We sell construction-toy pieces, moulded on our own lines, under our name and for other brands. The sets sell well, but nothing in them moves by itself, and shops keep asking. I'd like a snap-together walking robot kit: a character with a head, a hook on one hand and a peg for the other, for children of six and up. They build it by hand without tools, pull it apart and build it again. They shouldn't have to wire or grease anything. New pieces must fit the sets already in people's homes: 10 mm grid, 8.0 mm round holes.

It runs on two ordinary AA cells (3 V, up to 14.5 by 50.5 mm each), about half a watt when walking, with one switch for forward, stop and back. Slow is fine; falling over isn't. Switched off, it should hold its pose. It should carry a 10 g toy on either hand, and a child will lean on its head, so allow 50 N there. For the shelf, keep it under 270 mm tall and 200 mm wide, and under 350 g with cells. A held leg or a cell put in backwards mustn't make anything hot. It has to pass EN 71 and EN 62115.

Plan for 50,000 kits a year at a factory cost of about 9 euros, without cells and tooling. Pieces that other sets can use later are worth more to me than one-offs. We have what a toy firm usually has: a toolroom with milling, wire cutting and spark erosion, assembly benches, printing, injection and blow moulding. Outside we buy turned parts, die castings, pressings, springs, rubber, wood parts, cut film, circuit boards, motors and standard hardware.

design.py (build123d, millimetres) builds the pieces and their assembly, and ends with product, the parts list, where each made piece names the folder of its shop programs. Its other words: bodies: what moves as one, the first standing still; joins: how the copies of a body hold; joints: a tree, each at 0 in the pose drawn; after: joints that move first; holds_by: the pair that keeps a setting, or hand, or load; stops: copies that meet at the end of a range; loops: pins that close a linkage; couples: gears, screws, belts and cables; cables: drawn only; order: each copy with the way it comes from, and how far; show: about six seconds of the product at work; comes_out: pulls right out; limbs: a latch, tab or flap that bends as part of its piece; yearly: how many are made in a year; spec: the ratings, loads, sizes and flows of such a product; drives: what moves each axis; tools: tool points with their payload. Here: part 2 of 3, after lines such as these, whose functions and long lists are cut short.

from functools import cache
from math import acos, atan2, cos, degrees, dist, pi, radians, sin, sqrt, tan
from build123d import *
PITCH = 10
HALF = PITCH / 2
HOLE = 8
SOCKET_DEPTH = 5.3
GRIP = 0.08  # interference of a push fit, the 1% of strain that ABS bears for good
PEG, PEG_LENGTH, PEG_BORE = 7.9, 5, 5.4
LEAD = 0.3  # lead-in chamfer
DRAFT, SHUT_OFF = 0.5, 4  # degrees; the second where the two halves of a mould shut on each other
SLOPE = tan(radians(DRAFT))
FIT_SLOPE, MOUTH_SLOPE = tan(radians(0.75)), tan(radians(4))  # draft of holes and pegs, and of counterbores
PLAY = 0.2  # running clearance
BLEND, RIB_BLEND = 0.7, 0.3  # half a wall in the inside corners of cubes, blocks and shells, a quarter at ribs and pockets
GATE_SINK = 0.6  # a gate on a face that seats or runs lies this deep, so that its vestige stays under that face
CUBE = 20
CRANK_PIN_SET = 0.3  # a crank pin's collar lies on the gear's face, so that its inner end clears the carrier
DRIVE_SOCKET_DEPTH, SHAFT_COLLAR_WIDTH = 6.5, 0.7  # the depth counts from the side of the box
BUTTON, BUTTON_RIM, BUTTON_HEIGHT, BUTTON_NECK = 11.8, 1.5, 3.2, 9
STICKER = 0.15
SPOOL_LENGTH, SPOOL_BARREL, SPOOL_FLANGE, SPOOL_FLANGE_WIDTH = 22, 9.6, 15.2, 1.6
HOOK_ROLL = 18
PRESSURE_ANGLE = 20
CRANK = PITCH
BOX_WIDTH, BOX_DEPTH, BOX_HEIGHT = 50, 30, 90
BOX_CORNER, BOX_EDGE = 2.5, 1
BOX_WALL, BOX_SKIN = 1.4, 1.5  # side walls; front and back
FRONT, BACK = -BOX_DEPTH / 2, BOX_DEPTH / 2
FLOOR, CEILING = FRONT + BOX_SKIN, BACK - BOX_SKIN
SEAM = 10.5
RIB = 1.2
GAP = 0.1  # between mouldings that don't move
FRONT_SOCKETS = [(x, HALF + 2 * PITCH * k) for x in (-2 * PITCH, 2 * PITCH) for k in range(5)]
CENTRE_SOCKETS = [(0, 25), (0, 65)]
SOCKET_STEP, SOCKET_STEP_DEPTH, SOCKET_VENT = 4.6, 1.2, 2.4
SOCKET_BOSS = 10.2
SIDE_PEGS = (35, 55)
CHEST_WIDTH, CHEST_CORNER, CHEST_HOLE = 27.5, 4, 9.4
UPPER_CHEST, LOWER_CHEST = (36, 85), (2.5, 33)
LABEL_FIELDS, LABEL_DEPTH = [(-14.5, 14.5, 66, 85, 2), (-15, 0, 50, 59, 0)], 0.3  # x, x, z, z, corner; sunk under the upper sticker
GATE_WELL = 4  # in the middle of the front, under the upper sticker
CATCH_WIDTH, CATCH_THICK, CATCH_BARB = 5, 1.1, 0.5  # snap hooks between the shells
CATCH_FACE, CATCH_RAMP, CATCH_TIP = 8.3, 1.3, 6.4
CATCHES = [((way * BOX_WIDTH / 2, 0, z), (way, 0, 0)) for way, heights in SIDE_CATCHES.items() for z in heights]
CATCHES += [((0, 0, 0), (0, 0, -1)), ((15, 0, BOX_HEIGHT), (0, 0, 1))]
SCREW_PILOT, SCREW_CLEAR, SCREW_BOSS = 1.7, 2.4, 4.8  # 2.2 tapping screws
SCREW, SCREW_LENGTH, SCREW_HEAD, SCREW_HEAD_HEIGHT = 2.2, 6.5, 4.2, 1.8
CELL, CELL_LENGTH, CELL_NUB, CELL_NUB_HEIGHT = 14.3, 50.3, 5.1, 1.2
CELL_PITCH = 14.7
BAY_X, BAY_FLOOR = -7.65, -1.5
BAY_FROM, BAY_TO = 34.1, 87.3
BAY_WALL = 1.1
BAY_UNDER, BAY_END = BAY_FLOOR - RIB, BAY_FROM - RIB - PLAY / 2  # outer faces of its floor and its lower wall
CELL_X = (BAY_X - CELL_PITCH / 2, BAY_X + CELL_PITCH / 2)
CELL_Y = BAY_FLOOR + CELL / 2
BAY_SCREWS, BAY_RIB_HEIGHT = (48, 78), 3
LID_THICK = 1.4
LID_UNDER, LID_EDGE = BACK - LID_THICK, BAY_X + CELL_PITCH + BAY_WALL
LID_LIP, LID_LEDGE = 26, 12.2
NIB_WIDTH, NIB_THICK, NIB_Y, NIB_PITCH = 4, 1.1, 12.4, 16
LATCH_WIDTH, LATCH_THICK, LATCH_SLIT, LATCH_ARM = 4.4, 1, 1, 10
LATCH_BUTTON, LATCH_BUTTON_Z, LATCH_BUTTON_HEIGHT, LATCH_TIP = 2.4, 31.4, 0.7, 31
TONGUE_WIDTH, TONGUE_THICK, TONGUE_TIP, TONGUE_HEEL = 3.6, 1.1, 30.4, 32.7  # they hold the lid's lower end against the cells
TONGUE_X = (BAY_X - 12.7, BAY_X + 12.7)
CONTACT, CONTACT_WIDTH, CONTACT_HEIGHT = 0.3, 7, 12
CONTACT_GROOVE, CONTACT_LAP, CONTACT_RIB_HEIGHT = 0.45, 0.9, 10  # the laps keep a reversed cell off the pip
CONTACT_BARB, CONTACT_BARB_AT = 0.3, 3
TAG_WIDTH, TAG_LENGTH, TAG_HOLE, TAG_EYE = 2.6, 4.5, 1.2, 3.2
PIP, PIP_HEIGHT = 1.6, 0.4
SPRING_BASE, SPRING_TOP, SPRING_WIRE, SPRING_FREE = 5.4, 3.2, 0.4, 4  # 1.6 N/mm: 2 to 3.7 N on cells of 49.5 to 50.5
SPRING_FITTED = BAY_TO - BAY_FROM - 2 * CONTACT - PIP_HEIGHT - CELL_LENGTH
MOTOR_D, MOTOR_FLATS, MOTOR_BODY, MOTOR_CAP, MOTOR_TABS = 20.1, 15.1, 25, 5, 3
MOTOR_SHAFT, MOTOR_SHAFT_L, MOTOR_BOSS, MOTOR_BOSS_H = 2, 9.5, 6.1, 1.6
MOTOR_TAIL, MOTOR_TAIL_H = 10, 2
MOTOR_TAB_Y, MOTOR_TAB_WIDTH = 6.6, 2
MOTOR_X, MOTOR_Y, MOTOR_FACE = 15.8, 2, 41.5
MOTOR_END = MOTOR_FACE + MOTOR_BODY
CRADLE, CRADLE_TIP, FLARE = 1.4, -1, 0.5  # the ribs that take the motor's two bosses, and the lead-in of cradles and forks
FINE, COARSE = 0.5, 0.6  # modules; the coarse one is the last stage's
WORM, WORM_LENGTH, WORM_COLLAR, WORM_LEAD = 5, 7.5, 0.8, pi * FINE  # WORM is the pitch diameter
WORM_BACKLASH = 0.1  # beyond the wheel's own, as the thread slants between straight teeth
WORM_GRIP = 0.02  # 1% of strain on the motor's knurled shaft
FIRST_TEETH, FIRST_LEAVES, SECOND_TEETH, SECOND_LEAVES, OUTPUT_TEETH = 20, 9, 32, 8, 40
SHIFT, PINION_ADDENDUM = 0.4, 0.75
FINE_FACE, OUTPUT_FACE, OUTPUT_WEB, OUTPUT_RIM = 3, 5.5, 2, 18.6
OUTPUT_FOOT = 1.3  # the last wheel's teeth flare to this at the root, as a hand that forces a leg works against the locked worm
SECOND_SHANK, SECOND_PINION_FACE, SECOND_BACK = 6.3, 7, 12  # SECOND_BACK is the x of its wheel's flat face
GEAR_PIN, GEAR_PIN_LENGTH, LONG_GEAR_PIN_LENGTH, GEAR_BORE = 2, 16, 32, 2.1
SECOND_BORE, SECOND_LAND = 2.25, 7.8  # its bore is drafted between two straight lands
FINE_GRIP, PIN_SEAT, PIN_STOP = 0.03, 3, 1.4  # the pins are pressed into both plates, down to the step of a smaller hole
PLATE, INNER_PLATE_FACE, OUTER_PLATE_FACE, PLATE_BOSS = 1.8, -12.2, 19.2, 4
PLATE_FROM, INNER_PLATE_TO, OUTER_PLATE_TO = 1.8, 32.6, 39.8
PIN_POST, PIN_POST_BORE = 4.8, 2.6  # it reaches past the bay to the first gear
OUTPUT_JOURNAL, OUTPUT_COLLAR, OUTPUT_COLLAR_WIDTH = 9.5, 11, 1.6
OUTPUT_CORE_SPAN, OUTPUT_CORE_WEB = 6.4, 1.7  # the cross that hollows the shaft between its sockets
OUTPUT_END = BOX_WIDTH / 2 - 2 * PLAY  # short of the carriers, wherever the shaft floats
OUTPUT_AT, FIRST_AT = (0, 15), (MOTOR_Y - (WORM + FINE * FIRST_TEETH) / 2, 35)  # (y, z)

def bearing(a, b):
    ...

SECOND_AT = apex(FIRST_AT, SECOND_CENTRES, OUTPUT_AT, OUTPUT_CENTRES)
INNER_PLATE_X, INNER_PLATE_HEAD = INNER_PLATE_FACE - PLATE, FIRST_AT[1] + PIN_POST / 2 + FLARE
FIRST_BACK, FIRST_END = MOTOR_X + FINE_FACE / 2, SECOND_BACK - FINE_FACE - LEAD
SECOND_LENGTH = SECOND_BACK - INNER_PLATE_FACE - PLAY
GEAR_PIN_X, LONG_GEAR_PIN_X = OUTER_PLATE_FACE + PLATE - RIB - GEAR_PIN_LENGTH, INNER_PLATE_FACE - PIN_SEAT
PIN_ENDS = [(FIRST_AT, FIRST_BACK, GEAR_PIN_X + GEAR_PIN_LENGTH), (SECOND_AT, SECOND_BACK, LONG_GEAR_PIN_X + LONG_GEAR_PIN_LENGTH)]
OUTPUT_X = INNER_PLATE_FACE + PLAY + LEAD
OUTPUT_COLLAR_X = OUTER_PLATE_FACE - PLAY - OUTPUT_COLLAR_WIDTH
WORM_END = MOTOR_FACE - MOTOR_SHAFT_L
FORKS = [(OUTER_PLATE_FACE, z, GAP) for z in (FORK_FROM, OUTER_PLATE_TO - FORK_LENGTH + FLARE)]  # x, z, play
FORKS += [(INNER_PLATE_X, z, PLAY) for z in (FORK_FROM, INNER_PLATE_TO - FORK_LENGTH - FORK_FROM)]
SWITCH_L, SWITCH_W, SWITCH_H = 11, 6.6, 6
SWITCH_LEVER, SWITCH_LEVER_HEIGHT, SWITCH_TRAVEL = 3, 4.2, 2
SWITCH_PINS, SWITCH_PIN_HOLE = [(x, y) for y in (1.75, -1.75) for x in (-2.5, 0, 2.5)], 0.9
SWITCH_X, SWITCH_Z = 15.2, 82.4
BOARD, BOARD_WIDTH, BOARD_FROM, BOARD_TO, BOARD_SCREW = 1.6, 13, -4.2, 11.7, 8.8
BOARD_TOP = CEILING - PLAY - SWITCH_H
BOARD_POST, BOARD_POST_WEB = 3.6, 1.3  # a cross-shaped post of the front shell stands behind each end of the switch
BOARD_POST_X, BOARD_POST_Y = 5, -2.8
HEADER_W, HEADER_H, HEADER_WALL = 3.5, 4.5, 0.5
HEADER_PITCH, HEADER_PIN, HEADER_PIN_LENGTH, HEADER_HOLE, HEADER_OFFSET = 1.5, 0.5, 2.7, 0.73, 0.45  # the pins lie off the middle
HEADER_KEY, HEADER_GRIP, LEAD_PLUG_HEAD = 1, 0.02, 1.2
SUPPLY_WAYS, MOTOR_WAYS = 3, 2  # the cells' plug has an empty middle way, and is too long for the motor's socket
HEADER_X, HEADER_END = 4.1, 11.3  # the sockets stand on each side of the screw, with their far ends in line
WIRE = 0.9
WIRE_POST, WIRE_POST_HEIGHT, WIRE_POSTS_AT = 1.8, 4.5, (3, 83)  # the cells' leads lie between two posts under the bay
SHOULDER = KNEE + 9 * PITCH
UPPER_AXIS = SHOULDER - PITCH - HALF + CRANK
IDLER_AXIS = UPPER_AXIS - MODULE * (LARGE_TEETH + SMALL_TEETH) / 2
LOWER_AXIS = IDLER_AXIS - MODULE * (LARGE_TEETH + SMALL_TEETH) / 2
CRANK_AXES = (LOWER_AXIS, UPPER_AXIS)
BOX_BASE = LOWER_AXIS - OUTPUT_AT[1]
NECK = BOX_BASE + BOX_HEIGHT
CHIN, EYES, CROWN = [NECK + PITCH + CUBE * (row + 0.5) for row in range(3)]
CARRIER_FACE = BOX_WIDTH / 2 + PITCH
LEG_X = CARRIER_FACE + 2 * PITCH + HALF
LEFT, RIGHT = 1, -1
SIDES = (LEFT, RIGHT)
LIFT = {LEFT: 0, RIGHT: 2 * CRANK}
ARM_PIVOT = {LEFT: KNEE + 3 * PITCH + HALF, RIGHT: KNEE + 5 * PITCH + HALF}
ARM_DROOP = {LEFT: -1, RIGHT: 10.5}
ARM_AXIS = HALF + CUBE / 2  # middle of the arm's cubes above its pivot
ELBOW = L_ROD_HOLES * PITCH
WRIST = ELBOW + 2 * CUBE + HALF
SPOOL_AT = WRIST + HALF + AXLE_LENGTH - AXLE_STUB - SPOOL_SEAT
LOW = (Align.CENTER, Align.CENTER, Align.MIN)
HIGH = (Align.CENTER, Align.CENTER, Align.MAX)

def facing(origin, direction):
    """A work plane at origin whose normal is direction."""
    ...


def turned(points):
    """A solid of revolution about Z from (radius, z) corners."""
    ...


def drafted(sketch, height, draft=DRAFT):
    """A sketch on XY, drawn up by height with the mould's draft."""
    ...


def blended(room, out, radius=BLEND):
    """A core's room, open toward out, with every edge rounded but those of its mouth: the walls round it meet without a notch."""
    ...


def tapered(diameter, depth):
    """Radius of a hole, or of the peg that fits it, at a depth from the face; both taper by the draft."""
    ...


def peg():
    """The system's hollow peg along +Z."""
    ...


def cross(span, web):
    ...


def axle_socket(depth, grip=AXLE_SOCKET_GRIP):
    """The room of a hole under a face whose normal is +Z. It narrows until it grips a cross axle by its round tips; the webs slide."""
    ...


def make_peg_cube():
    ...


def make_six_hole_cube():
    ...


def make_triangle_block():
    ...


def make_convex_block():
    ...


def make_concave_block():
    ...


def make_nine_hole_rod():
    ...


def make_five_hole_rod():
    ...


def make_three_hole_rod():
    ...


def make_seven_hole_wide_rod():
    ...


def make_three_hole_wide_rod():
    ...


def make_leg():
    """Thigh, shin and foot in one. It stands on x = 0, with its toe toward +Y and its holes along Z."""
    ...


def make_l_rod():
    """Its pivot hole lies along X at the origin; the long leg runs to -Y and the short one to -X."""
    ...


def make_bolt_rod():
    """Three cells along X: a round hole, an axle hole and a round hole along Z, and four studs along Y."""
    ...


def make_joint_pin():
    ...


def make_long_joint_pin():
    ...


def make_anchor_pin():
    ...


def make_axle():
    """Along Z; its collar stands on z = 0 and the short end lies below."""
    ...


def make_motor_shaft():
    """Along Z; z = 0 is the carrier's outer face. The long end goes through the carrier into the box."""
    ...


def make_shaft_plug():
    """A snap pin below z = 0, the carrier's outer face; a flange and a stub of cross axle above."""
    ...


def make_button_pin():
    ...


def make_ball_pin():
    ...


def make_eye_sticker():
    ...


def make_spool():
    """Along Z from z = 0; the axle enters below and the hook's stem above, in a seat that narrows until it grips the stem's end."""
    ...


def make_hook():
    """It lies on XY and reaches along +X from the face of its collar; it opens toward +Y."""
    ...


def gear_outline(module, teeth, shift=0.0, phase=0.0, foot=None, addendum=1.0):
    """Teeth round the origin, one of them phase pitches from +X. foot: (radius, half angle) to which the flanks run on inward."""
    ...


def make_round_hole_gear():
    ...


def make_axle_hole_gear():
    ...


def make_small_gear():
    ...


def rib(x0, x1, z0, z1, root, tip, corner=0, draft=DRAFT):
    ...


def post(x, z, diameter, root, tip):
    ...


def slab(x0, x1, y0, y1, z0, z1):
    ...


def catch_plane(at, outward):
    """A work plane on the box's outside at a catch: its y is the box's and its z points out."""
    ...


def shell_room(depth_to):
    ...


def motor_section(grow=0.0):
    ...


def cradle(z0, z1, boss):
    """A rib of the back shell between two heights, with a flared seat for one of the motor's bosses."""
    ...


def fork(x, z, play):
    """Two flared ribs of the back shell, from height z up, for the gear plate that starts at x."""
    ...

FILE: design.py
def board_post(x, z):
    """Two crossed ribs of the front shell. They back the switch board when the lever is pressed in, or the box lies on it."""
    with BuildPart() as crossed:
        for wide, high in ((BOARD_POST, BOARD_POST_WEB), (BOARD_POST_WEB, BOARD_POST)):
            add(rib(x - wide / 2, x + wide / 2, z - high / 2, z + high / 2, FLOOR, BOARD_TOP - BOARD - GAP))
    return crossed.part


def make_front_shell():
    side, socket_top, journal = BOX_WIDTH / 2, FRONT + SOCKET_DEPTH + RIB, (OUTPUT_JOURNAL + PLAY) / 2
    cheek, step = OUTER_PLATE_FACE + PLATE + 2 * LEAD, FRONT + SOCKET_DEPTH + SOCKET_STEP_DEPTH
    with BuildPart() as hollow:
        add(shell_room(FLOOR))
        add([post(x, z, SOCKET_BOSS + GAP, FLOOR, socket_top) for x, z in FRONT_SOCKETS], mode=Mode.SUBTRACT)
        add([post(x, z, SOCKET_BOSS + GAP, FLOOR, step + RIB) for x, z in CENTRE_SOCKETS], mode=Mode.SUBTRACT)
    with BuildPart() as room:
        add(blended(hollow.part, (0, 1, 0), RIB_BLEND))
        add(blended(shell_room(FLOOR), (0, 1, 0)), mode=Mode.INTERSECT)
        for way in SIDES:  # cheeks that lengthen the bearings of the output shaft
            add([rib(way * cheek, way * side, OUTPUT_AT[1] + up * (journal - GAP), OUTPUT_AT[1] + up * (journal + RIB), FLOOR, 2 * RIB)
                 for up in (1, -1)], mode=Mode.SUBTRACT)
    with BuildPart() as shell:
        with BuildSketch(Plane.XZ.offset(-SEAM)):
            RectangleRounded(BOX_WIDTH, BOX_HEIGHT, BOX_CORNER, align=(Align.CENTER, Align.MIN))
        extrude(amount=SEAM - FRONT)
        fillet(shell.edges().group_by(Axis.Y)[0], BOX_EDGE)
        add(room.part, mode=Mode.SUBTRACT)
        add([post(BAY_X, z, SCREW_BOSS + PLAY, FLOOR, BAY_UNDER) for z in BAY_SCREWS])
        fillet(shell.edges(Select.LAST).group_by(Axis.Y)[0], RIB_BLEND)
        add([post(BAY_X, z, SCREW_PILOT + GAP / 2, BAY_UNDER, FLOOR + RIB) for z in BAY_SCREWS], mode=Mode.SUBTRACT)
        add(post(0, BOX_HEIGHT / 2, GATE_WELL + 2 * RIB, FLOOR, FLOOR + GATE_SINK))
        add(post(0, BOX_HEIGHT / 2, GATE_WELL, FRONT, FRONT + GATE_SINK), mode=Mode.SUBTRACT)
        # a rib that keeps the motor in its cradles
        add(rib(MOTOR_X - RIB / 2, MOTOR_X + RIB / 2, MOTOR_FACE + 2, MOTOR_END - 2, FLOOR, MOTOR_Y - MOTOR_D / 2 - GAP))
        for way in SIDES:
            add(board_post(SWITCH_X + way * BOARD_POST_X, SWITCH_Z - BOARD_POST_Y))
            fillet(shell.edges(Select.LAST).group_by(Axis.Y)[0], RIB_BLEND)
        add([rib(x0, x1, z0, z1, FRONT, FRONT + LABEL_DEPTH, corner) for x0, x1, z0, z1, corner in LABEL_FIELDS], mode=Mode.SUBTRACT)
        with Locations(*[facing((x, FRONT, z), (0, -1, 0)) for x, z in FRONT_SOCKETS + CENTRE_SOCKETS]):
            add(turned([(0, 0), (HOLE / 2 + PLAY, 0), (tapered(HOLE, PLAY), -PLAY), (tapered(HOLE, SOCKET_DEPTH), -SOCKET_DEPTH),
                        (0, -SOCKET_DEPTH)]), mode=Mode.SUBTRACT)
        add([post(x, z, SOCKET_STEP, FRONT + SOCKET_DEPTH, step) for x, z in CENTRE_SOCKETS], mode=Mode.SUBTRACT)
        add([post(x, z, SOCKET_VENT, step, step + RIB) for x, z in CENTRE_SOCKETS], mode=Mode.SUBTRACT)
        with Locations(*[facing((way * side, 0, z), (way, 0, 0)) for way in SIDES for z in SIDE_PEGS],
                       *[facing((x, 0, z), (0, 0, way)) for x in (PITCH, -PITCH) for z, way in ((0, -1), (BOX_HEIGHT, 1))]):
            add(peg())
            Cylinder(PEG_BORE / 2 + LEAD, LEAD, align=LOW)
        with BuildSketch(Plane.YZ.offset(side), Plane.YZ.offset(-cheek)):  # bearings of the output shaft
            with Locations((SEAM, OUTPUT_AT[1])):
                SlotCenterToCenter(2 * SEAM, 2 * journal)
                Polygon((0, journal + FLARE), (-2 * FLARE, journal), (-2 * FLARE, -journal), (0, -journal - FLARE), align=None)
        extrude(amount=cheek - side, dir=(1, 0, 0), mode=Mode.SUBTRACT)
        with Locations(*[catch_plane(*catch) for catch in CATCHES]):
            with Locations((0, CATCH_FACE - CATCH_RAMP / 2, 0)):
                Box(CATCH_WIDTH + 3 * PLAY, CATCH_RAMP + 2 * PLAY, 2 * BOX_WALL, align=HIGH, mode=Mode.SUBTRACT)
    return shell.part


def back_outside():
    """The outside of the back shell and the lid together."""
    with BuildPart() as solid:
        add(rib(-BOX_WIDTH / 2, BOX_WIDTH / 2, 0, BOX_HEIGHT, SEAM, BACK, BOX_CORNER))
        fillet(solid.edges().group_by(Axis.Y)[-1], BOX_EDGE)
    return solid.part


def catch():
    """A snap hook of the back shell, in the frame of catch_plane."""
    face = -BOX_WALL - GAP
    with BuildPart() as hook:
        add(rib(-CATCH_WIDTH / 2, CATCH_WIDTH / 2, face - CATCH_THICK, face, CEILING, CATCH_TIP))
        add(rib(-CATCH_WIDTH / 2 + GAP, CATCH_WIDTH / 2 - GAP, face - LEAD, face + LEAD, CEILING, SEAM))
        with BuildSketch(Plane.YZ):
            Polygon((CATCH_FACE - CATCH_RAMP, face - LEAD), (CATCH_FACE, face - LEAD), (CATCH_FACE, face + CATCH_BARB),
                    (CATCH_FACE - LEAD, face + CATCH_BARB), (CATCH_FACE - CATCH_RAMP, face), align=None)
        extrude(amount=CATCH_WIDTH / 2 - PLAY, both=True)
    return hook.part


def contact_holder(x0, x1, wall, inward):
    """Two grooved ribs on an end wall of the bay, for a contact plate between x0 and x1."""
    top, proud = BAY_FLOOR + CONTACT_RIB_HEIGHT, wall + inward * (CONTACT_GROOVE + CONTACT_LAP)
    with BuildPart() as holder:
        for edge, way in ((x0, 1), (x1, -1)):
            add(rib(edge - way * BAY_WALL, edge + way * CONTACT_LAP, wall - inward * LEAD, proud, BAY_FLOOR, top))
        grown = SLOPE * CONTACT_RIB_HEIGHT
        add(rib(x0 - grown, x1 + grown, wall - inward * BAY_WALL, wall + inward * (CONTACT_GROOVE + grown), top, BAY_FLOOR), mode=Mode.SUBTRACT)
    return holder.part


def bay_room():
    grown = SLOPE * (BACK - BAY_FLOOR)
    return rib(BAY_X - CELL_PITCH - grown, BAY_X + CELL_PITCH + grown, BAY_FROM - grown, BAY_TO + grown, BACK, BAY_FLOOR)


def tongue_notches():
    half, floor = TONGUE_WIDTH / 2 + PLAY, CEILING - TONGUE_THICK - 2 * PLAY
    return [slab(x - half, x + half, floor, BACK + 1, TONGUE_HEEL - PLAY, BAY_FROM + PLAY) for x in TONGUE_X]


def latch_window():
    """The latch's room in the bay's lower wall. All its sides lean, as the core shuts on the bay's steel here."""
    grown = tan(radians(SHUT_OFF)) * (CEILING - BAY_UNDER)
    half = LATCH_WIDTH / 2 + 2 * PLAY + grown
    return rib(BAY_X - half, BAY_X + half, LATCH_BUTTON_Z - grown, BAY_FROM + grown, BAY_UNDER, CEILING, draft=SHUT_OFF)


def make_back_shell():
    side, inside, top = BOX_WIDTH / 2, BOX_WIDTH / 2 - BOX_WALL, BOX_HEIGHT - BOX_WALL
    plate = CONTACT_WIDTH / 2 + CONTACT_BARB - GRIP / 2 - SLOPE * CONTACT_BARB_AT
    with BuildPart() as room:  # beside the ledge that carries the lid
        add(shell_room(CEILING))
        add(rib(-BOX_WIDTH, LID_EDGE + RIB, BAY_END, BOX_HEIGHT + RIB, CEILING, LID_LEDGE, BOX_CORNER - BOX_WALL), mode=Mode.SUBTRACT)
        fillet(room.edges().group_by(Axis.Y)[-1], BLEND)
    with BuildPart() as bay:  # square at the foot of its end walls, where the contacts stand
        add(bay_room())
        fillet(bay.edges() - bay.edges().group_by(Axis.Y)[-1] - bay.edges().filter_by(Axis.X), BAY_WALL / 2)
    with BuildPart() as tongues:  # they close the bearings of the output shaft
        for way in SIDES:
            add(rib(way * inside, way * side, OUTPUT_AT[1] - OUTPUT_JOURNAL / 2, OUTPUT_AT[1] + OUTPUT_JOURNAL / 2, SEAM, 2 * RIB))
        with Locations(Plane.YZ * Pos(*OUTPUT_AT)):
            Cylinder((OUTPUT_JOURNAL + PLAY) / 2, 2 * BOX_WIDTH, mode=Mode.SUBTRACT)
    with BuildPart() as shell:
        add(back_outside())
        add(room.part, mode=Mode.SUBTRACT)
        add(tongues.part)
        # battery bay
        add(rib(GAP - inside, LID_EDGE, BAY_END, top - GAP, CEILING, BAY_UNDER, BOX_CORNER - BOX_WALL))
        add(rib(-inside - LEAD, LID_EDGE - LEAD, BAY_END + LEAD, top + LEAD, CEILING, SEAM, BOX_CORNER - BOX_WALL))
        with Locations(*[catch_plane(*at) for at in CATCHES]):
            add(catch())
        add(bay.part, mode=Mode.SUBTRACT)
        add([contact_holder(x - plate, x + plate, BAY_TO, -1) for x in CELL_X] + [contact_holder(CELL_X[0] - plate, CELL_X[1] + plate, BAY_FROM, 1)])
        add(rib(BAY_X - RIB / 2, BAY_X + RIB / 2, BAY_SCREWS[0] + SCREW_BOSS, BAY_SCREWS[1] - SCREW_BOSS, BAY_FLOOR, BAY_FLOOR + BAY_RIB_HEIGHT))
        fillet(shell.edges(Select.LAST).group_by(Axis.Y)[0], RIB_BLEND)
        add([slab(x - TAG_WIDTH / 2 - PLAY, x + TAG_WIDTH / 2 + PLAY, BAY_UNDER, BAY_FLOOR, BAY_TO - RIB, BAY_TO) for x in CELL_X],
            mode=Mode.SUBTRACT)
        add([post(BAY_X, z, SCREW_CLEAR, BAY_FLOOR, BAY_UNDER) for z in BAY_SCREWS], mode=Mode.SUBTRACT)
        # seat of the lid
        add(slab(-side - 1, LID_EDGE + GAP, LID_UNDER, BACK + 1, BAY_FROM - PLAY, BOX_HEIGHT + 1), mode=Mode.SUBTRACT)
        add(slab(BAY_X - LID_LIP / 2 - GAP, BAY_X + LID_LIP / 2 + GAP, SEAM - 1, BACK, top - 2 * GAP, BOX_HEIGHT + 1), mode=Mode.SUBTRACT)
        with Locations((BAY_X, NIB_Y, top - LEAD)):
            with GridLocations(NIB_PITCH, 0, 2, 1):
                Box(NIB_WIDTH, NIB_THICK, BOX_WALL, align=LOW)
        add(latch_window(), mode=Mode.SUBTRACT)
        add(post(BAY_X, LATCH_BUTTON_Z, LATCH_BUTTON + 2 * PLAY, BACK, CEILING), mode=Mode.SUBTRACT)
        add(tongue_notches(), mode=Mode.SUBTRACT)
        # motor and gear plates
        add([cradle(MOTOR_FACE - CRADLE, MOTOR_FACE, MOTOR_BOSS), cradle(MOTOR_END + GAP, MOTOR_END + GAP + CRADLE, MOTOR_TAIL)])
        fillet([edge for edge in shell.edges(Select.LAST) if edge.is_interior and edge.bounding_box().size.Z < FLARE], RIB_BLEND)  # their roots
        tab = MOTOR_TAB_WIDTH / 2 + FLARE
        add(rib(MOTOR_X - tab, MOTOR_X + tab, MOTOR_END, MOTOR_END + MOTOR_TABS, MOTOR_Y, MOTOR_Y + MOTOR_TAB_Y + WIRE), mode=Mode.SUBTRACT)
        add([fork(*place) for place in FORKS])
        # switch board and leads
        add(post(SWITCH_X, SWITCH_Z - BOARD_SCREW, SCREW_BOSS + GAP, CEILING, BOARD_TOP))
        fillet(shell.edges(Select.LAST).group_by(Axis.Y)[-1], RIB_BLEND)
        add(post(SWITCH_X, SWITCH_Z - BOARD_SCREW, SCREW_PILOT + GAP / 2, BOARD_TOP, CEILING), mode=Mode.SUBTRACT)
        for x0, x1 in ((LID_EDGE - LEAD, SWITCH_X - SWITCH_L / 2 - GAP), (SWITCH_X + SWITCH_L / 2 + GAP, SWITCH_X + SWITCH_L / 2 + GAP + RIB)):
            add(rib(x0, x1, SWITCH_Z - SWITCH_W / 2, SWITCH_Z + SWITCH_W / 2, CEILING, BOARD_TOP))
        across, run = SWITCH_LEVER / 2 + 0.5, SWITCH_LEVER / 2 + SWITCH_TRAVEL + 0.5
        add(rib(SWITCH_X - run, SWITCH_X + run, SWITCH_Z - across, SWITCH_Z + across, BACK, CEILING, 0.5), mode=Mode.SUBTRACT)
        add([post(WIRE_POSTS_AT[0], WIRE_POSTS_AT[1] + way * (WIRE + WIRE_POST / 2), WIRE_POST, BAY_UNDER, BAY_UNDER - WIRE_POST_HEIGHT)
             for way in (1, -1)])
    return shell.part


def make_battery_lid():
    start, under = BAY_FROM - PLAY / 2, CEILING - GAP
    with BuildPart() as button:  # square where it holds, ramped where the lid closes
        with Locations(facing((BAY_X, under, LATCH_BUTTON_Z), (0, 1, 0))):
            Cylinder(LATCH_BUTTON / 2, LATCH_BUTTON_HEIGHT, align=LOW)
        with BuildSketch(Plane.YZ.offset(BAY_X)):
            top = under + LATCH_BUTTON_HEIGHT
            Polygon((under, LATCH_TIP), (top, LATCH_TIP + 1), (top, start), (under, start), align=None)
        extrude(amount=LATCH_WIDTH, both=True, mode=Mode.INTERSECT)
    with BuildPart() as latch:
        with BuildSketch(Plane.YZ.offset(BAY_X)):
            Polygon((under - LATCH_THICK, LATCH_TIP), (under, LATCH_TIP), (under, start), (BACK - 1, start), (BACK - 1, start + 4),
                    (LID_UNDER, start + 4), (under - LATCH_THICK, start + RIB), align=None)
        extrude(amount=LATCH_WIDTH / 2, both=True)
        add(button.part)
    with BuildPart() as tongues:
        face = CEILING - PLAY
        with BuildSketch(*[Plane.YZ.offset(x) for x in TONGUE_X]):
            Polygon((face - TONGUE_THICK, TONGUE_TIP), (face - PLAY, TONGUE_TIP), (face, TONGUE_TIP + 2 * PLAY), (face, TONGUE_HEEL),
                    (BACK, TONGUE_HEEL), (BACK, start + 3), (LID_UNDER, start + 3), (face - TONGUE_THICK, start), align=None)
        extrude(amount=TONGUE_WIDTH / 2, both=True)
    with BuildPart() as blank:
        add(slab(-BOX_WIDTH, LID_EDGE, LID_UNDER, BACK, start, BOX_HEIGHT))
        add(slab(BAY_X - LID_LIP / 2, BAY_X + LID_LIP / 2, SEAM + GAP, BACK, BOX_HEIGHT - BOX_WALL - GAP, BOX_HEIGHT))
    with BuildPart() as lid:
        add(back_outside())
        add(blank.part, mode=Mode.INTERSECT)
        with Locations((BAY_X, NIB_Y, BOX_HEIGHT)):
            with GridLocations(NIB_PITCH, 0, 2, 1):
                Box(NIB_WIDTH + 2 * PLAY, NIB_THICK + PLAY, 4 * BOX_WALL, mode=Mode.SUBTRACT)
        with Locations((BAY_X, BACK, start)):
            with GridLocations(LATCH_WIDTH + LATCH_SLIT, 0, 2, 1):
                Box(LATCH_SLIT, 4 * LID_THICK, 2 * LATCH_ARM, mode=Mode.SUBTRACT)
        with BuildSketch(Plane.XZ.offset(-BACK)):  # thumb grip
            with Locations((BAY_X, start + LATCH_ARM + 5)):
                RegularPolygon(5, 3, rotation=90)
        extrude(amount=LEAD, mode=Mode.SUBTRACT)
        add([latch.part, tongues.part])
    return lid.part


def chest_sticker(span, hole_at):
    with BuildPart() as sticker:
        with BuildSketch():
            with Locations((0, sum(span) / 2 - hole_at)):
                RectangleRounded(CHEST_WIDTH, span[1] - span[0], CHEST_CORNER)
            Circle(CHEST_HOLE / 2, mode=Mode.SUBTRACT)
        extrude(amount=STICKER)
    return sticker.part


def make_upper_chest_sticker():
    return chest_sticker(UPPER_CHEST, CENTRE_SOCKETS[1][1])


def make_lower_chest_sticker():
    return chest_sticker(LOWER_CHEST, CENTRE_SOCKETS[0][1])


# ---------------------------------------------------------------- motor box: gear train
def pinion_outline(module, teeth):
    return gear_outline(module, teeth, SHIFT, addendum=PINION_ADDENDUM)


def worm_groove():
    """One right-handed turn of the worm's groove, which starts on +X at z = 0."""
    root, over = WORM / 2 - 1.25 * FINE, WORM / 2 + FINE + GAP / 2
    narrow, wide = [(WORM_LEAD / 2 + WORM_BACKLASH) / 2 + (r - WORM / 2) * tan(radians(PRESSURE_ANGLE)) for r in (root, over)]
    with BuildPart() as groove:
        with BuildLine():
            Helix(WORM_LEAD, WORM_LEAD, WORM / 2)
        with BuildSketch(Plane.XZ):
            Polygon((root, -narrow), (over, -wide), (over, wide), (root, narrow), align=None)
        sweep(is_frenet=True)
    return groove.part


def make_motor_worm():
    """Along Z from its free end; the motor's shaft enters through the collar."""
    tip, root, bore = WORM / 2 + FINE, WORM / 2 - 1.25 * FINE, (MOTOR_SHAFT - WORM_GRIP) / 2
    thread, groove = WORM_LENGTH - WORM_COLLAR, worm_groove()
    with BuildPart() as worm:
        add(turned([(0, 0), (root + PLAY, 0), (tip, FINE), (tip, thread), (0, thread)]))
        for turn in range(-1, int(thread / WORM_LEAD) + 2):
            add(Pos(0, 0, turn * WORM_LEAD) * groove, mode=Mode.SUBTRACT)
        with Locations((0, 0, thread)):
            Cylinder(tip + GAP / 2, WORM_COLLAR, align=LOW)
        add(turned([(0, 0), (bore, 0), (bore, WORM_LENGTH - LEAD), (bore + LEAD, WORM_LENGTH), (0, WORM_LENGTH)]), mode=Mode.SUBTRACT)
    return worm.part


def gear_bore(length, *wider):
    """The room of a gear's pin, led in at the pinion's end. wider: (radius, z) corners at the wheel's end."""
    r = GEAR_BORE / 2
    return turned([(0, 0), *(wider or [(r, 0)]), (r, length - PLAY), (r + PLAY, length), (0, length)])


def make_first_gear():
    """The worm's wheel on z = 0, and a pinion above it."""
    length = FIRST_BACK - FIRST_END
    with BuildPart() as gear:
        extrude(gear_outline(FINE, FIRST_TEETH), FINE_FACE, dir=(0, 0, 1))
        extrude(pinion_outline(FINE, FIRST_LEAVES), length, dir=(0, 0, 1))
        add(gear_bore(length), mode=Mode.SUBTRACT)
    return gear.part


def make_second_gear():
    """A wheel on z = 0, a shank that passes under the bay, and the last pinion."""
    shank = SECOND_LENGTH - SECOND_PINION_FACE
    with BuildPart() as gear:
        extrude(gear_outline(FINE, SECOND_TEETH, -SHIFT), FINE_FACE, dir=(0, 0, 1))
        Cone(SECOND_SHANK / 2 + SLOPE * shank, SECOND_SHANK / 2, shank, align=LOW)
        extrude(Plane.XY.offset(shank) * pinion_outline(COARSE, SECOND_LEAVES), SECOND_PINION_FACE, dir=(0, 0, 1))
        wide, waist = SECOND_BORE / 2, (GEAR_BORE / 2, SECOND_LENGTH - SECOND_LAND)
        add(gear_bore(SECOND_LENGTH, (wide, 0), (wide, SECOND_LAND), waist), mode=Mode.SUBTRACT)
    return gear.part


def make_output_shaft():
    """Along Z about its middle: the last gear and a collar on a hollow cross shaft, with an axle socket at each end."""
    journal, floor, web = OUTPUT_JOURNAL / 2, BOX_WIDTH / 2 - DRIVE_SOCKET_DEPTH, OUTPUT_X + OUTPUT_FACE - OUTPUT_WEB
    nose, rim, thrust = [(journal, OUTPUT_END - PLAY), (journal - PLAY, OUTPUT_END), (0, OUTPUT_END)], OUTPUT_RIM / 2, OUTPUT_X - LEAD
    root = COARSE * (OUTPUT_TEETH / 2 - 1.25 - SHIFT)
    teeth = gear_outline(COARSE, OUTPUT_TEETH, -SHIFT, foot=(root, OUTPUT_FOOT / 2 / root))
    with BuildPart() as shaft:
        extrude(Plane.XY.offset(OUTPUT_X) * teeth, OUTPUT_FACE, dir=(0, 0, 1))
        with Locations((0, 0, thrust)):  # the rim stands proud of the teeth and runs on the inner plate
            Cylinder(rim + RIB, LEAD, align=LOW)
            Cone(rim, rim - FIT_SLOPE * (web - thrust), web - thrust, align=LOW, mode=Mode.SUBTRACT)
        add(turned([(r, -z) for r, z in reversed(nose)] + [(journal + SLOPE * (OUTPUT_END + web), web), (journal, web)] + nose))
        with Locations((0, 0, OUTPUT_COLLAR_X)):
            Cylinder(OUTPUT_COLLAR / 2, OUTPUT_COLLAR_WIDTH, align=LOW)
        with Locations(*[facing((0, 0, way * OUTPUT_END), (0, 0, way)) for way in SIDES]):
            add(axle_socket(OUTPUT_END - floor), mode=Mode.SUBTRACT)
        with Locations(*[facing((0, 0, way * floor), (0, 0, -way)) for way in SIDES]):
            add(drafted(cross(OUTPUT_CORE_SPAN, OUTPUT_CORE_WEB), floor), mode=Mode.SUBTRACT)
    return shaft.part


def led_in(diameter, mouth, end):
    """The room of a hole along Z from its chamfered mouth to its end."""
    r, inward = diameter / 2, LEAD if end > mouth else -LEAD
    return turned([(0, mouth), (r + LEAD, mouth), (r, mouth + inward), (r, end), (0, end)])


def pin_seat(mouth, step, back, back_diameter):
    """The room along Z of a gear pin's seat from its mouth to its step, and of the smaller hole that runs on to the back."""
    with BuildPart() as room:
        add(led_in(GEAR_PIN - FINE_GRIP, mouth, step))
        add(turned([(0, step), (PIN_STOP / 2, step), (back_diameter / 2, back), (0, back)]))
    return room.part

def make_inner_gear_plate():
    """On XY, with the box's (y, z) as its (x, y); the gears lie above z = 0."""
    front, head, neck = FLOOR + GAP, INNER_PLATE_HEAD, BAY_UNDER - LEAD
    top, boss = FIRST_END - PLAY - INNER_PLATE_FACE, PIN_SEAT + RIB
    with BuildPart() as plate:
        with BuildSketch() as outline:
            Polygon((front, PLATE_FROM), (CEILING, PLATE_FROM), (CEILING, INNER_PLATE_TO), (neck, INNER_PLATE_TO), (neck, head), (front, head),
                    align=None)
            chamfer([corner for corner in outline.vertices() if abs(corner.X) > PITCH], 2 * LEAD)
        extrude(amount=-PLATE)
        with Locations(FIRST_AT):
            Cone(PIN_POST / 2, PIN_POST / 2 - SLOPE * top, top, align=LOW)
            add(pin_seat(top, GEAR_PIN_X - INNER_PLATE_FACE, -PLATE, PIN_POST_BORE), mode=Mode.SUBTRACT)
        with Locations(SECOND_AT):
            Cone(PIN_POST / 2 - SLOPE * boss, PIN_POST / 2, boss, align=HIGH)
            add(pin_seat(0, -PIN_SEAT, -boss, PIN_STOP), mode=Mode.SUBTRACT)
        with Locations(OUTPUT_AT):
            add(led_in(OUTPUT_JOURNAL + 2 * PLAY, 0, -PLATE), mode=Mode.SUBTRACT)
    return plate.part


def make_outer_gear_plate():
    """Like the inner one; its two bosses hang below z = 0 and keep the gears in line. The front shell's socket bosses hold its edge."""
    front = FRONT + SOCKET_DEPTH + RIB + GAP
    with BuildPart() as plate:
        with BuildSketch() as outline:
            with Locations((front, PLATE_FROM)):
                Rectangle(CEILING - front, OUTER_PLATE_TO - PLATE_FROM, align=Align.MIN)
            chamfer(outline.vertices(), 2 * LEAD)
        extrude(amount=PLATE)
        for centre, back, pin_end_x in PIN_ENDS:
            length = OUTER_PLATE_FACE - back - PLAY
            with Locations(centre):
                Cone(PLATE_BOSS / 2, PLATE_BOSS / 2 + SLOPE * length, length, align=HIGH)
                add(pin_seat(-length, pin_end_x - OUTER_PLATE_FACE, PLATE, PIN_STOP + GAP), mode=Mode.SUBTRACT)
        with Locations(OUTPUT_AT):
            add(led_in(OUTPUT_JOURNAL + PLAY, 0, PLATE), mode=Mode.SUBTRACT)
    return plate.part


# ---------------------------------------------------------------- motor box: contacts and board
def contact_outline(width, tagged):
    """A contact plate in the flat: it stands on x = 0, its solder tag on -X, a barb on each edge."""
    edge, barb = width / 2, CONTACT_BARB_AT
    half = [(0, edge - LEAD), (LEAD, edge), (barb - 2, edge), (barb - 0.5, edge + CONTACT_BARB), (barb, edge + CONTACT_BARB), (barb, edge),
            (CONTACT_HEIGHT - 2 * LEAD, edge), (CONTACT_HEIGHT, edge - 2 * LEAD)]
    if tagged:
        half = [(-TAG_LENGTH, TAG_WIDTH / 2 - LEAD), (LEAD - TAG_LENGTH, TAG_WIDTH / 2), (0, TAG_WIDTH / 2)] + half
    return [(x, -y) for x, y in half] + half[::-1]


def contact(width, tagged, pips):
    """A plate with an embossed pip on the axis of each cell."""
    with BuildPart() as strip:
        with BuildSketch():
            Polygon(*contact_outline(width, tagged), align=None)
            if tagged:
                with Locations((-TAG_EYE, 0)):
                    Circle(TAG_HOLE / 2, mode=Mode.SUBTRACT)
        extrude(amount=CONTACT)
        for level, mode in ((CONTACT, Mode.ADD), (0, Mode.SUBTRACT)):
            with Locations(*[(CELL / 2, y, level) for y in pips]):
                Cone(PIP / 2 + PIP_HEIGHT, PIP / 2, PIP_HEIGHT, align=LOW, mode=mode)
    return strip.part


END_CONTACT = (CONTACT_WIDTH, True, [0])
BRIDGE_CONTACT = (CELL_PITCH + CONTACT_WIDTH, False, [-CELL_PITCH / 2, CELL_PITCH / 2])


def make_end_contact():
    return contact(*END_CONTACT)


def make_bridge_contact():
    return contact(*BRIDGE_CONTACT)


def header_length(ways):
    return (ways + 1) * HEADER_PITCH


def header_pins(x, y, ways):
    return [(x, y + (k - (ways - 1) / 2) * HEADER_PITCH) for k in range(ways)]


HEADERS = [(x, HEADER_END - header_length(ways) / 2, ways) for x, ways in ((-HEADER_X, SUPPLY_WAYS), (HEADER_X, MOTOR_WAYS))]
SUPPLY_HEADER, MOTOR_HEADER = HEADERS


def make_switch_board():
    """On XY, with the switch at the origin and its travel along X."""
    with BuildPart() as board:
        with BuildSketch():
            with Locations((0, BOARD_FROM)):
                Rectangle(BOARD_WIDTH, BOARD_TO - BOARD_FROM, align=(Align.CENTER, Align.MIN))
            for places, hole in (([(0, BOARD_SCREW)], SCREW_CLEAR), (SWITCH_PINS, SWITCH_PIN_HOLE),
                                 ([pin for header in HEADERS for pin in header_pins(*header)], HEADER_HOLE)):
                with Locations(*places):
                    Circle(hole / 2, mode=Mode.SUBTRACT)
        extrude(amount=BOARD)
    return board.part


# ---------------------------------------------------------------- bought parts
def make_motor():
    with BuildPart() as motor:
        extrude(motor_section(), MOTOR_BODY - MOTOR_CAP, dir=(0, 0, -1))
        fillet(motor.faces().sort_by(Axis.Z)[-1].edges(), 0.9)
        extrude(Plane.XY.offset(MOTOR_CAP - MOTOR_BODY) * motor_section(-0.5), MOTOR_CAP, dir=(0, 0, -1))
        Cylinder(MOTOR_BOSS / 2, MOTOR_BOSS_H, align=LOW)
        Cylinder(MOTOR_SHAFT / 2 + 0.02, 2 * MOTOR_BOSS_H + 2, mode=Mode.SUBTRACT)
        with Locations((0, 0, -MOTOR_BODY)):
            Cylinder(MOTOR_TAIL / 2, MOTOR_TAIL_H, align=HIGH)
            with GridLocations(2 * MOTOR_TAB_Y, 0, 2, 1):
                Box(0.4, MOTOR_TAB_WIDTH, MOTOR_TABS, align=HIGH)
    return motor.part


def make_motor_rotor():
    with BuildPart() as shaft:
        with Locations((0, 0, MOTOR_SHAFT_L)):
            Cylinder(MOTOR_SHAFT / 2, MOTOR_SHAFT_L + MOTOR_BOSS_H + 0.9, align=HIGH)
        chamfer(shaft.edges().group_by(Axis.Z)[-1], 0.2)
    return shaft.part


def make_switch_body():
    with BuildPart() as body:
        Box(SWITCH_L, SWITCH_W, SWITCH_H, align=LOW)
        with Locations((0, 0, SWITCH_H)):
            Box(SWITCH_LEVER + 2 * SWITCH_TRAVEL, SWITCH_LEVER + PLAY, 2, mode=Mode.SUBTRACT)
        with Locations(*SWITCH_PINS):
            Box(0.6, 0.3, 3, align=HIGH)
    return body.part


def make_switch_lever():
    with BuildPart() as lever:
        with Locations((0, 0, SWITCH_H - 0.95)):
            Box(SWITCH_LEVER, SWITCH_LEVER, SWITCH_LEVER_HEIGHT + 0.95, align=LOW)
        chamfer(lever.edges().group_by(Axis.Z)[-1], LEAD)
    return lever.part


def plug_section(ways, grow):
    """The keyed nose of a plug, about the middle of its contacts."""
    with BuildSketch() as section:
        with Locations((HEADER_OFFSET, 0)):
            Rectangle(HEADER_W - 2 * HEADER_WALL + grow, header_length(ways) - 2 * HEADER_WALL + grow)
            Rectangle(HEADER_W / 2, HEADER_KEY + grow, align=(Align.MIN, Align.CENTER))
    return section.sketch


def zh_socket(ways):
    with BuildPart() as header:
        with Locations((HEADER_OFFSET, 0)):
            Box(HEADER_W, header_length(ways), HEADER_H, align=LOW)
        extrude(Plane.XY.offset(2 * HEADER_WALL) * plug_section(ways, 0), HEADER_H, dir=(0, 0, 1), mode=Mode.SUBTRACT)
        with Locations(*header_pins(0, 0, ways)):
            Cylinder(HEADER_PIN / 2, HEADER_PIN_LENGTH, align=HIGH)
    return header.part


def zh_plug(ways):
    with BuildPart() as plug:
        extrude(Plane.XY.offset(2 * HEADER_WALL + GAP) * plug_section(ways, HEADER_GRIP), HEADER_H - 2 * HEADER_WALL - GAP, dir=(0, 0, 1))
        chamfer(plug.edges().group_by(Axis.Z)[0], PLAY)
        with Locations((HEADER_OFFSET, 0, HEADER_H)):
            Box(HEADER_W, header_length(ways), LEAD_PLUG_HEAD, align=LOW)
    return plug.part


def make_supply_socket():
    return zh_socket(SUPPLY_WAYS)


def make_supply_plug():
    return zh_plug(SUPPLY_WAYS)


def make_lead_socket():
    return zh_socket(MOTOR_WAYS)


def make_lead_plug():
    return zh_plug(MOTOR_WAYS)


def make_cell():
    with BuildPart() as cell:
        Cylinder(CELL / 2, CELL_LENGTH - CELL_NUB_HEIGHT, align=LOW)
        chamfer(cell.edges().filter_by(GeomType.CIRCLE), 0.4)
        Cylinder(CELL_NUB / 2, CELL_LENGTH, align=LOW)
    return cell.part


def make_cell_spring():
    base, top = SPRING_BASE / 2, SPRING_TOP / 2
    with BuildPart() as spring:
        add(turned([(base - SPRING_WIRE, 0), (base, 0), (base, SPRING_WIRE), (top, SPRING_FITTED), (0, SPRING_FITTED),
                    (0, SPRING_FITTED - SPRING_WIRE), (top - SPRING_WIRE, SPRING_FITTED - SPRING_WIRE)]))
    return spring.part


def dowel(length):
    with BuildPart() as pin:
        Cylinder(GEAR_PIN / 2, length, align=LOW)
        chamfer(pin.edges().filter_by(GeomType.CIRCLE), 0.2)
    return pin.part


def make_gear_pin():
    return dowel(GEAR_PIN_LENGTH)


def make_long_gear_pin():
    return dowel(LONG_GEAR_PIN_LENGTH)


def make_screw():
    r, head = SCREW / 2, SCREW_HEAD / 2
    with BuildPart() as screw:
        add(turned([(0, -SCREW_LENGTH), (0.2, -SCREW_LENGTH), (r, 1.8 - SCREW_LENGTH), (r, 0), (head, 0), (head, 1),
                    (head - 0.7, SCREW_HEAD_HEIGHT), (0, SCREW_HEAD_HEIGHT)]))
        extrude(Plane.XY.offset(SCREW_HEAD_HEIGHT) * cross(SCREW, 0.5), 1, dir=(0, 0, -1), mode=Mode.SUBTRACT)
    return screw.part


# ---------------------------------------------------------------- places
X, Y, Z = Vector(1, 0, 0), Vector(0, 1, 0), Vector(0, 0, 1)
BOX = Pos(0, 0, BOX_BASE)


def at(origin, z_way, x_way=None):
    """A place: where a piece's origin lies, and where its Z and X point."""
    return Plane(origin, x_dir=x_way or (Z if abs(z_way.Z) < 0.5 else X), z_dir=z_way).location


def leg(side):
    """Under the upright of that side, at its sole."""
    return Pos(side * LEG_X, 0, LIFT[side])


def arm(side):
    """In the middle of the upright at the arm's pivot, tipped with the arm."""
    return leg(side) * Pos(0, 0, ARM_PIVOT[side]) * Rot(ARM_DROOP[side], 0, 0)


def ahead(side, reach, across=0, rise=0):
    """On the axis of the arm's cubes, reach ahead of the pivot, with Z pointing forward and X up."""
    return arm(side) * at((across, -reach, ARM_AXIS + rise), -Y)


def flank_place(side, height, out=0.0):
    return at((side * (CARRIER_FACE + out), 0, height), side * X)


def crank_pin(side, axis):
    return side * (CARRIER_FACE + PITCH), 0, axis - CRANK + LIFT[side]


def train_place(x, centre=(0, 0), turn=0.0, way=1):
    """On an axis of the gear train, with Z pointing that way across the box."""
    return BOX * at((x, *centre), way * X, Y) * Rot(0, 0, way * degrees(turn))


def meshed(centre, teeth, mate_centre, mate_teeth, mate_turn):
    """How far a gear is turned so that its teeth stand in the gaps of its mate."""
    line = bearing(mate_centre, centre)
    return line + pi + (pi - (mate_turn - line) * mate_teeth) / teeth


SECOND_TURN = meshed(SECOND_AT, SECOND_LEAVES, OUTPUT_AT, OUTPUT_TEETH, 0)
FIRST_TURN = meshed(FIRST_AT, FIRST_LEAVES, SECOND_AT, SECOND_TEETH, SECOND_TURN)
WORM_TURN = 2 * pi * (WORM_END - FIRST_AT[1]) / WORM_LEAD - FIRST_TEETH * FIRST_TURN
MOTOR_PLACE = BOX * at((MOTOR_X, MOTOR_Y, MOTOR_FACE), -Z, Y)
BOARD_PLACE = BOX * at((SWITCH_X, BOARD_TOP - BOARD, SWITCH_Z), Y, X)
SUPPLY_PLACE, LEAD_PLACE = [BOARD_PLACE * at((x, y, 0), -Z, X if x > 0 else -X) for x, y, _ in HEADERS]
SPRING_PLACES = (BOX * at((CELL_X[0], CELL_Y, BAY_TO - CONTACT), -Z), BOX * at((CELL_X[1], CELL_Y, BAY_FROM + CONTACT), Z))
HAND_ROWS = (PITCH, -PITCH)

if __name__ == "__main__":
    peg_cube, six_hole_cube, anchor_pin, joint_pin = make_peg_cube(), make_six_hole_cube(), make_anchor_pin(), make_joint_pin()
    convex, triangle, concave = make_convex_block(), make_triangle_block(), make_concave_block()
    carrier, upright = make_nine_hole_rod(), make_leg()
    coupler, l_rod = make_seven_hole_wide_rod(), make_l_rod()
    short_rod, short_wide_rod, finger, bolt_rod = make_three_hole_rod(), make_three_hole_wide_rod(), make_five_hole_rod(), make_bolt_rod()
    lower_gear, idler, upper_gear = make_axle_hole_gear(), make_small_gear(), make_round_hole_gear()
    motor_shaft, plug, long_pin, axle = make_motor_shaft(), make_shaft_plug(), make_long_joint_pin(), make_axle()
    button, ball, eye, screw, cell = make_button_pin(), make_ball_pin(), make_eye_sticker(), make_screw(), make_cell()
    end_contact, cell_spring = make_end_contact(), make_cell_spring()
    assembly = Compound(children=[
        BOX * make_front_shell(),  # Front shell-1
        BOX * make_back_shell(),  # Back shell-1
        BOX * make_battery_lid(),  # Battery lid-1
        BOX * at((0, FRONT, CENTRE_SOCKETS[1][1]), -Y, X) * make_upper_chest_sticker(),  # Upper chest sticker-1
        BOX * at((0, FRONT, CENTRE_SOCKETS[0][1]), -Y, X) * make_lower_chest_sticker(),  # Lower chest sticker-1
        train_place(INNER_PLATE_FACE) * make_inner_gear_plate(),  # Inner gear plate-1
        train_place(OUTER_PLATE_FACE) * make_outer_gear_plate(),  # Outer gear plate-1
        train_place(GEAR_PIN_X, FIRST_AT) * make_gear_pin(),  # Gear pin-1
        train_place(LONG_GEAR_PIN_X, SECOND_AT) * make_long_gear_pin(),  # Long gear pin-1
        MOTOR_PLACE * make_motor(),  # Motor-1
        MOTOR_PLACE * make_motor_rotor(),  # Motor rotor-1
        BOX * at((MOTOR_X, MOTOR_Y, WORM_END), Z, -Y) * Rot(0, 0, degrees(WORM_TURN)) * make_motor_worm(),  # Motor worm-1
        train_place(FIRST_BACK, FIRST_AT, FIRST_TURN, -1) * make_first_gear(),  # First gear-1
        train_place(SECOND_BACK, SECOND_AT, SECOND_TURN, -1) * make_second_gear(),  # Second gear-1
        train_place(0, OUTPUT_AT) * make_output_shaft(),  # Output shaft-1
        *[BOX * at((x, BAY_FLOOR, BAY_TO), -Z, Y) * end_contact for x in CELL_X],  # End contact
        BOX * at((BAY_X, BAY_FLOOR, BAY_FROM), Z, Y) * make_bridge_contact(),  # Bridge contact-1
        *[place * cell_spring for place in SPRING_PLACES],  # Cell spring
        *[place * Pos(0, 0, SPRING_FITTED) * cell for place in SPRING_PLACES],  # Cell
        BOARD_PLACE * make_switch_board(),  # Switch board-1
        BOARD_PLACE * Pos(0, 0, BOARD) * make_switch_body(),  # Switch-1
        BOARD_PLACE * Pos(0, 0, BOARD) * make_switch_lever(),  # Switch lever-1
        SUPPLY_PLACE * make_supply_socket(),  # Supply socket-1
        SUPPLY_PLACE * make_supply_plug(),  # Supply plug-1
        LEAD_PLACE * make_lead_socket(),  # Lead socket-1
        LEAD_PLACE * make_lead_plug(),  # Lead plug-1
        BOARD_PLACE * at((0, BOARD_SCREW, 0), -Z) * screw,  # Screw-1
        *[BOX * at((BAY_X, BAY_FLOOR, z), Y) * screw for z in BAY_SCREWS],  # Screw
        # flanks, left before right
        *[flank_place(side, IDLER_AXIS, -HALF) * carrier for side in SIDES],  # Nine-hole rod
        *[flank_place(side, LOWER_AXIS) * motor_shaft for side in SIDES],  # Motor shaft
        *[flank_place(side, LOWER_AXIS, PLAY) * lower_gear for side in SIDES],  # Axle-hole gear
        *[flank_place(side, IDLER_AXIS) * plug for side in SIDES],  # Shaft plug
        *[flank_place(side, IDLER_AXIS, PLAY) * idler for side in SIDES],  # Small gear
        *[flank_place(side, UPPER_AXIS) * joint_pin for side in SIDES],  # Joint pin
        *[flank_place(side, UPPER_AXIS, PLAY) * upper_gear for side in SIDES],  # Round-hole gear
        *[at(crank_pin(side, axis), side * X) * Pos(0, 0, CRANK_PIN_SET) * long_pin for axis in CRANK_AXES for side in SIDES],  # Long joint pin
        *[flank_place(side, IDLER_AXIS - CRANK + LIFT[side], PITCH + HALF) * coupler for side in SIDES],  # Seven-hole wide rod
        # neck and head
        Pos(0, 0, NECK + HALF) * short_rod,  # Three-hole rod-1
        Pos(0, 0, NECK + PITCH) * anchor_pin,  # Anchor pin-1
        Pos(0, 0, CHIN) * peg_cube,  # Peg cube-1
        Pos(0, 0, EYES) * peg_cube,  # Peg cube-2
        *[at((side * CUBE, 0, EYES), -side * X) * peg_cube for side in SIDES],  # Peg cube
        at((0, 0, CROWN), Y) * six_hole_cube,  # Six-hole cube-1
        *[at((side * CUBE / 2, 0, CHIN), side * X, -Z) * convex for side in SIDES],  # Convex block
        *[at((side * CUBE / 2, 0, CROWN), side * X, Z) * triangle for side in SIDES],  # Triangle block
        at((0, -CUBE / 2, CHIN), -Y) * anchor_pin,  # Anchor pin-2
        at((0, -CUBE / 2 - HALF, CHIN), -Y, X) * short_wide_rod,  # Three-hole wide rod-1
        *[at((side * CUBE, -CUBE / 2, EYES), -Y) * button for side in SIDES],  # Button pin
        *[at((side * CUBE, -CUBE / 2 - BUTTON_HEIGHT, EYES), -Y) * eye for side in SIDES],  # Eye sticker
        *[at((side * 1.5 * CUBE, 0, EYES), side * X) * ball for side in SIDES],  # Ball pin
        # legs and feet
        *[leg(side) * at((0, 0, 0), X) * upright for side in SIDES],  # Leg
        *[leg(side) * at((0, 0, SHOULDER), Z, side * X) * concave for side in SIDES],  # Concave block
        # arms
        *[arm(side) * at((side * HALF, 0, 0), X) * anchor_pin for side in SIDES],  # Anchor pin
        *[arm(side) * at((side * PITCH, 0, 0), side * Z, side * X) * l_rod for side in SIDES],  # L rod
        *[ahead(side, ELBOW - CUBE) * peg_cube for side in SIDES],  # Peg cube
        *[arm(side) * at((0, -ELBOW, ARM_AXIS), -Z) * peg_cube for side in SIDES],  # Peg cube
        *[ahead(side, ELBOW + CUBE / 2) * anchor_pin for side in SIDES],  # Anchor pin
        # peg hand
        ahead(LEFT, ELBOW + CUBE / 2 + HALF) * short_wide_rod,  # Three-hole wide rod-2
        *[ahead(LEFT, reach, rise=rise) * anchor_pin for reach in (ELBOW + CUBE, WRIST - HALF) for rise in HAND_ROWS],  # Anchor pin
        *[ahead(LEFT, WRIST - HALF - CUBE / 2, rise=rise) * Rot(0, 0, -90) * six_hole_cube for rise in HAND_ROWS],  # Six-hole cube
        ahead(LEFT, WRIST) * bolt_rod,  # Bolt rod-1
        *[ahead(LEFT, WRIST, across) * Rot(90, 0, 0) * finger for across in HAND_ROWS],  # Five-hole rod
        # hook hand
        ahead(RIGHT, ELBOW + CUBE) * six_hole_cube,  # Six-hole cube-4
        ahead(RIGHT, WRIST - PITCH - HALF) * anchor_pin,  # Anchor pin-11
        ahead(RIGHT, WRIST - PITCH) * Rot(0, 0, 90) * short_rod,  # Three-hole rod-2
        *[ahead(RIGHT, WRIST - HALF, across) * joint_pin for across in HAND_ROWS],  # Joint pin
        ahead(RIGHT, WRIST) * Rot(0, 0, 90) * bolt_rod,  # Bolt rod-2
        *[ahead(side, WRIST + HALF) * axle for side in SIDES],  # Axle
        ahead(RIGHT, SPOOL_AT) * make_spool(),  # Spool-1
        ahead(RIGHT, SPOOL_AT + SPOOL_LENGTH) * Rot(0, 0, -HOOK_ROLL) * at((0, 0, 0), Y, Z) * make_hook(),  # Hook-1
    ])

# ---------------------------------------------------------------- product
RED, GREY, LIGHT_GREY, BLACK, WHITE = "#c81e1e plastic", "#85888a plastic", "#b2b4b5 plastic", "black plastic", "white plastic"
ACETAL, NYLON = "acetal (POM)", "PA6"
MOTOR_NAME = "small brushed DC motor 130, 3 V, 9000 rpm and 0.12 A free, 1.1 A stalled, knurled shaft, with two 28 AWG leads"
SPRING_NAME = f"conical battery coil spring, nickel-plated, wire {SPRING_WIRE}, {SPRING_BASE} to {SPRING_TOP} across, free length {SPRING_FREE}"
SWITCH_NAME = f"slide switch DPDT on-off-on, {SWITCH_L} x {SWITCH_W}, {SWITCH_TRAVEL} mm travel, 1 A 12 V"
MOTOR_RATED, MOTOR_STALL, MOTOR_WALKING_RPM = 0.0006, 0.0019, 8200  # N m, N m, rpm; stall and speed are what the cells and the fuse leave
STAGES = (FIRST_TEETH, SECOND_TEETH / FIRST_LEAVES, OUTPUT_TEETH / SECOND_LEAVES)
RATIO, EFFICIENCY = STAGES[0] * STAGES[1] * STAGES[2], 0.4  # half is lost at the worm, and a tenth at each spur stage
CRANK_SPEED = round(6 * MOTOR_WALKING_RPM / RATIO)  # degrees a second
MADE = [
    ("ABS", RED, ["Peg cube", "Six-hole cube", "Convex block", "Triangle block", "Concave block", "Nine-hole rod", "Leg"]),
    ("ABS", GREY, ["Seven-hole wide rod", "Three-hole wide rod", "Three-hole rod", "Five-hole rod", "L rod", "Bolt rod",
                   "Front shell", "Back shell", "Battery lid"]),
    ("ABS", WHITE, ["Spool", "Hook"]),
    ("ABS", BLACK, ["Button pin"]),
    ("PC", "#2f7fd0 translucent plastic", ["Ball pin"]),
    (ACETAL, "#939697 plastic", ["Axle-hole gear", "Round-hole gear", "Anchor pin"]),
    (NYLON, LIGHT_GREY, ["Small gear", "Joint pin", "Long joint pin"]),
    (ACETAL, LIGHT_GREY, ["Shaft plug"]),
    (ACETAL, BLACK, ["Motor shaft", "Axle"]),
    (ACETAL, WHITE, ["Motor worm", "Second gear", "Inner gear plate", "Outer gear plate"]),
    (NYLON, WHITE, ["First gear"]),
    (NYLON, "#e0c020 plastic", ["Output shaft"]),
    ("PVC", "#3a3836 plastic", ["Upper chest sticker", "Lower chest sticker"]),
    ("PVC", "#8a5bb0 plastic", ["Eye sticker"]),
    ("steel DC01", "nickel", ["End contact", "Bridge contact"]),
    ("FR4", "green plastic", ["Switch board"]),
]


def folder(name):
    return name.lower().replace("-", "_").replace(" ", "_")


def copy(name, side, left=1):
    """The copy of a piece on that side, where left is the number of the left one."""
    return f"{name}-{left + (side == RIGHT)}"


def named(side, part):
    return f"{'left' if side == LEFT else 'right'} {part}"


def put(copies, way, travel=15):
    return {"put": [copies] if isinstance(copies, str) else copies, "from": list(way), "travel": travel}


def on_train(centre, x=0.0):
    return [x, centre[0], BOX_BASE + centre[1]]


class Build:
    """Steps of assembly, with the joins that they make."""

    def __init__(self, first):
        self.steps, self.joins, self.copies = [{"put": [first]}], [], [first]

    def fit(self, new, way, onto=(), how="press", travel=15):
        self.steps.append(put(new, way, travel))
        self.joins += [[new, other, how] for other in ([onto] if isinstance(onto, str) else onto)]
        self.copies.append(new)

    def join(self, name, group, way, joins=(), travel=15):
        self.steps += [{"group": name, "steps": group.steps}, put("@" + name, way, travel)]
        self.joins += group.joins + list(joins)
        self.copies += group.copies
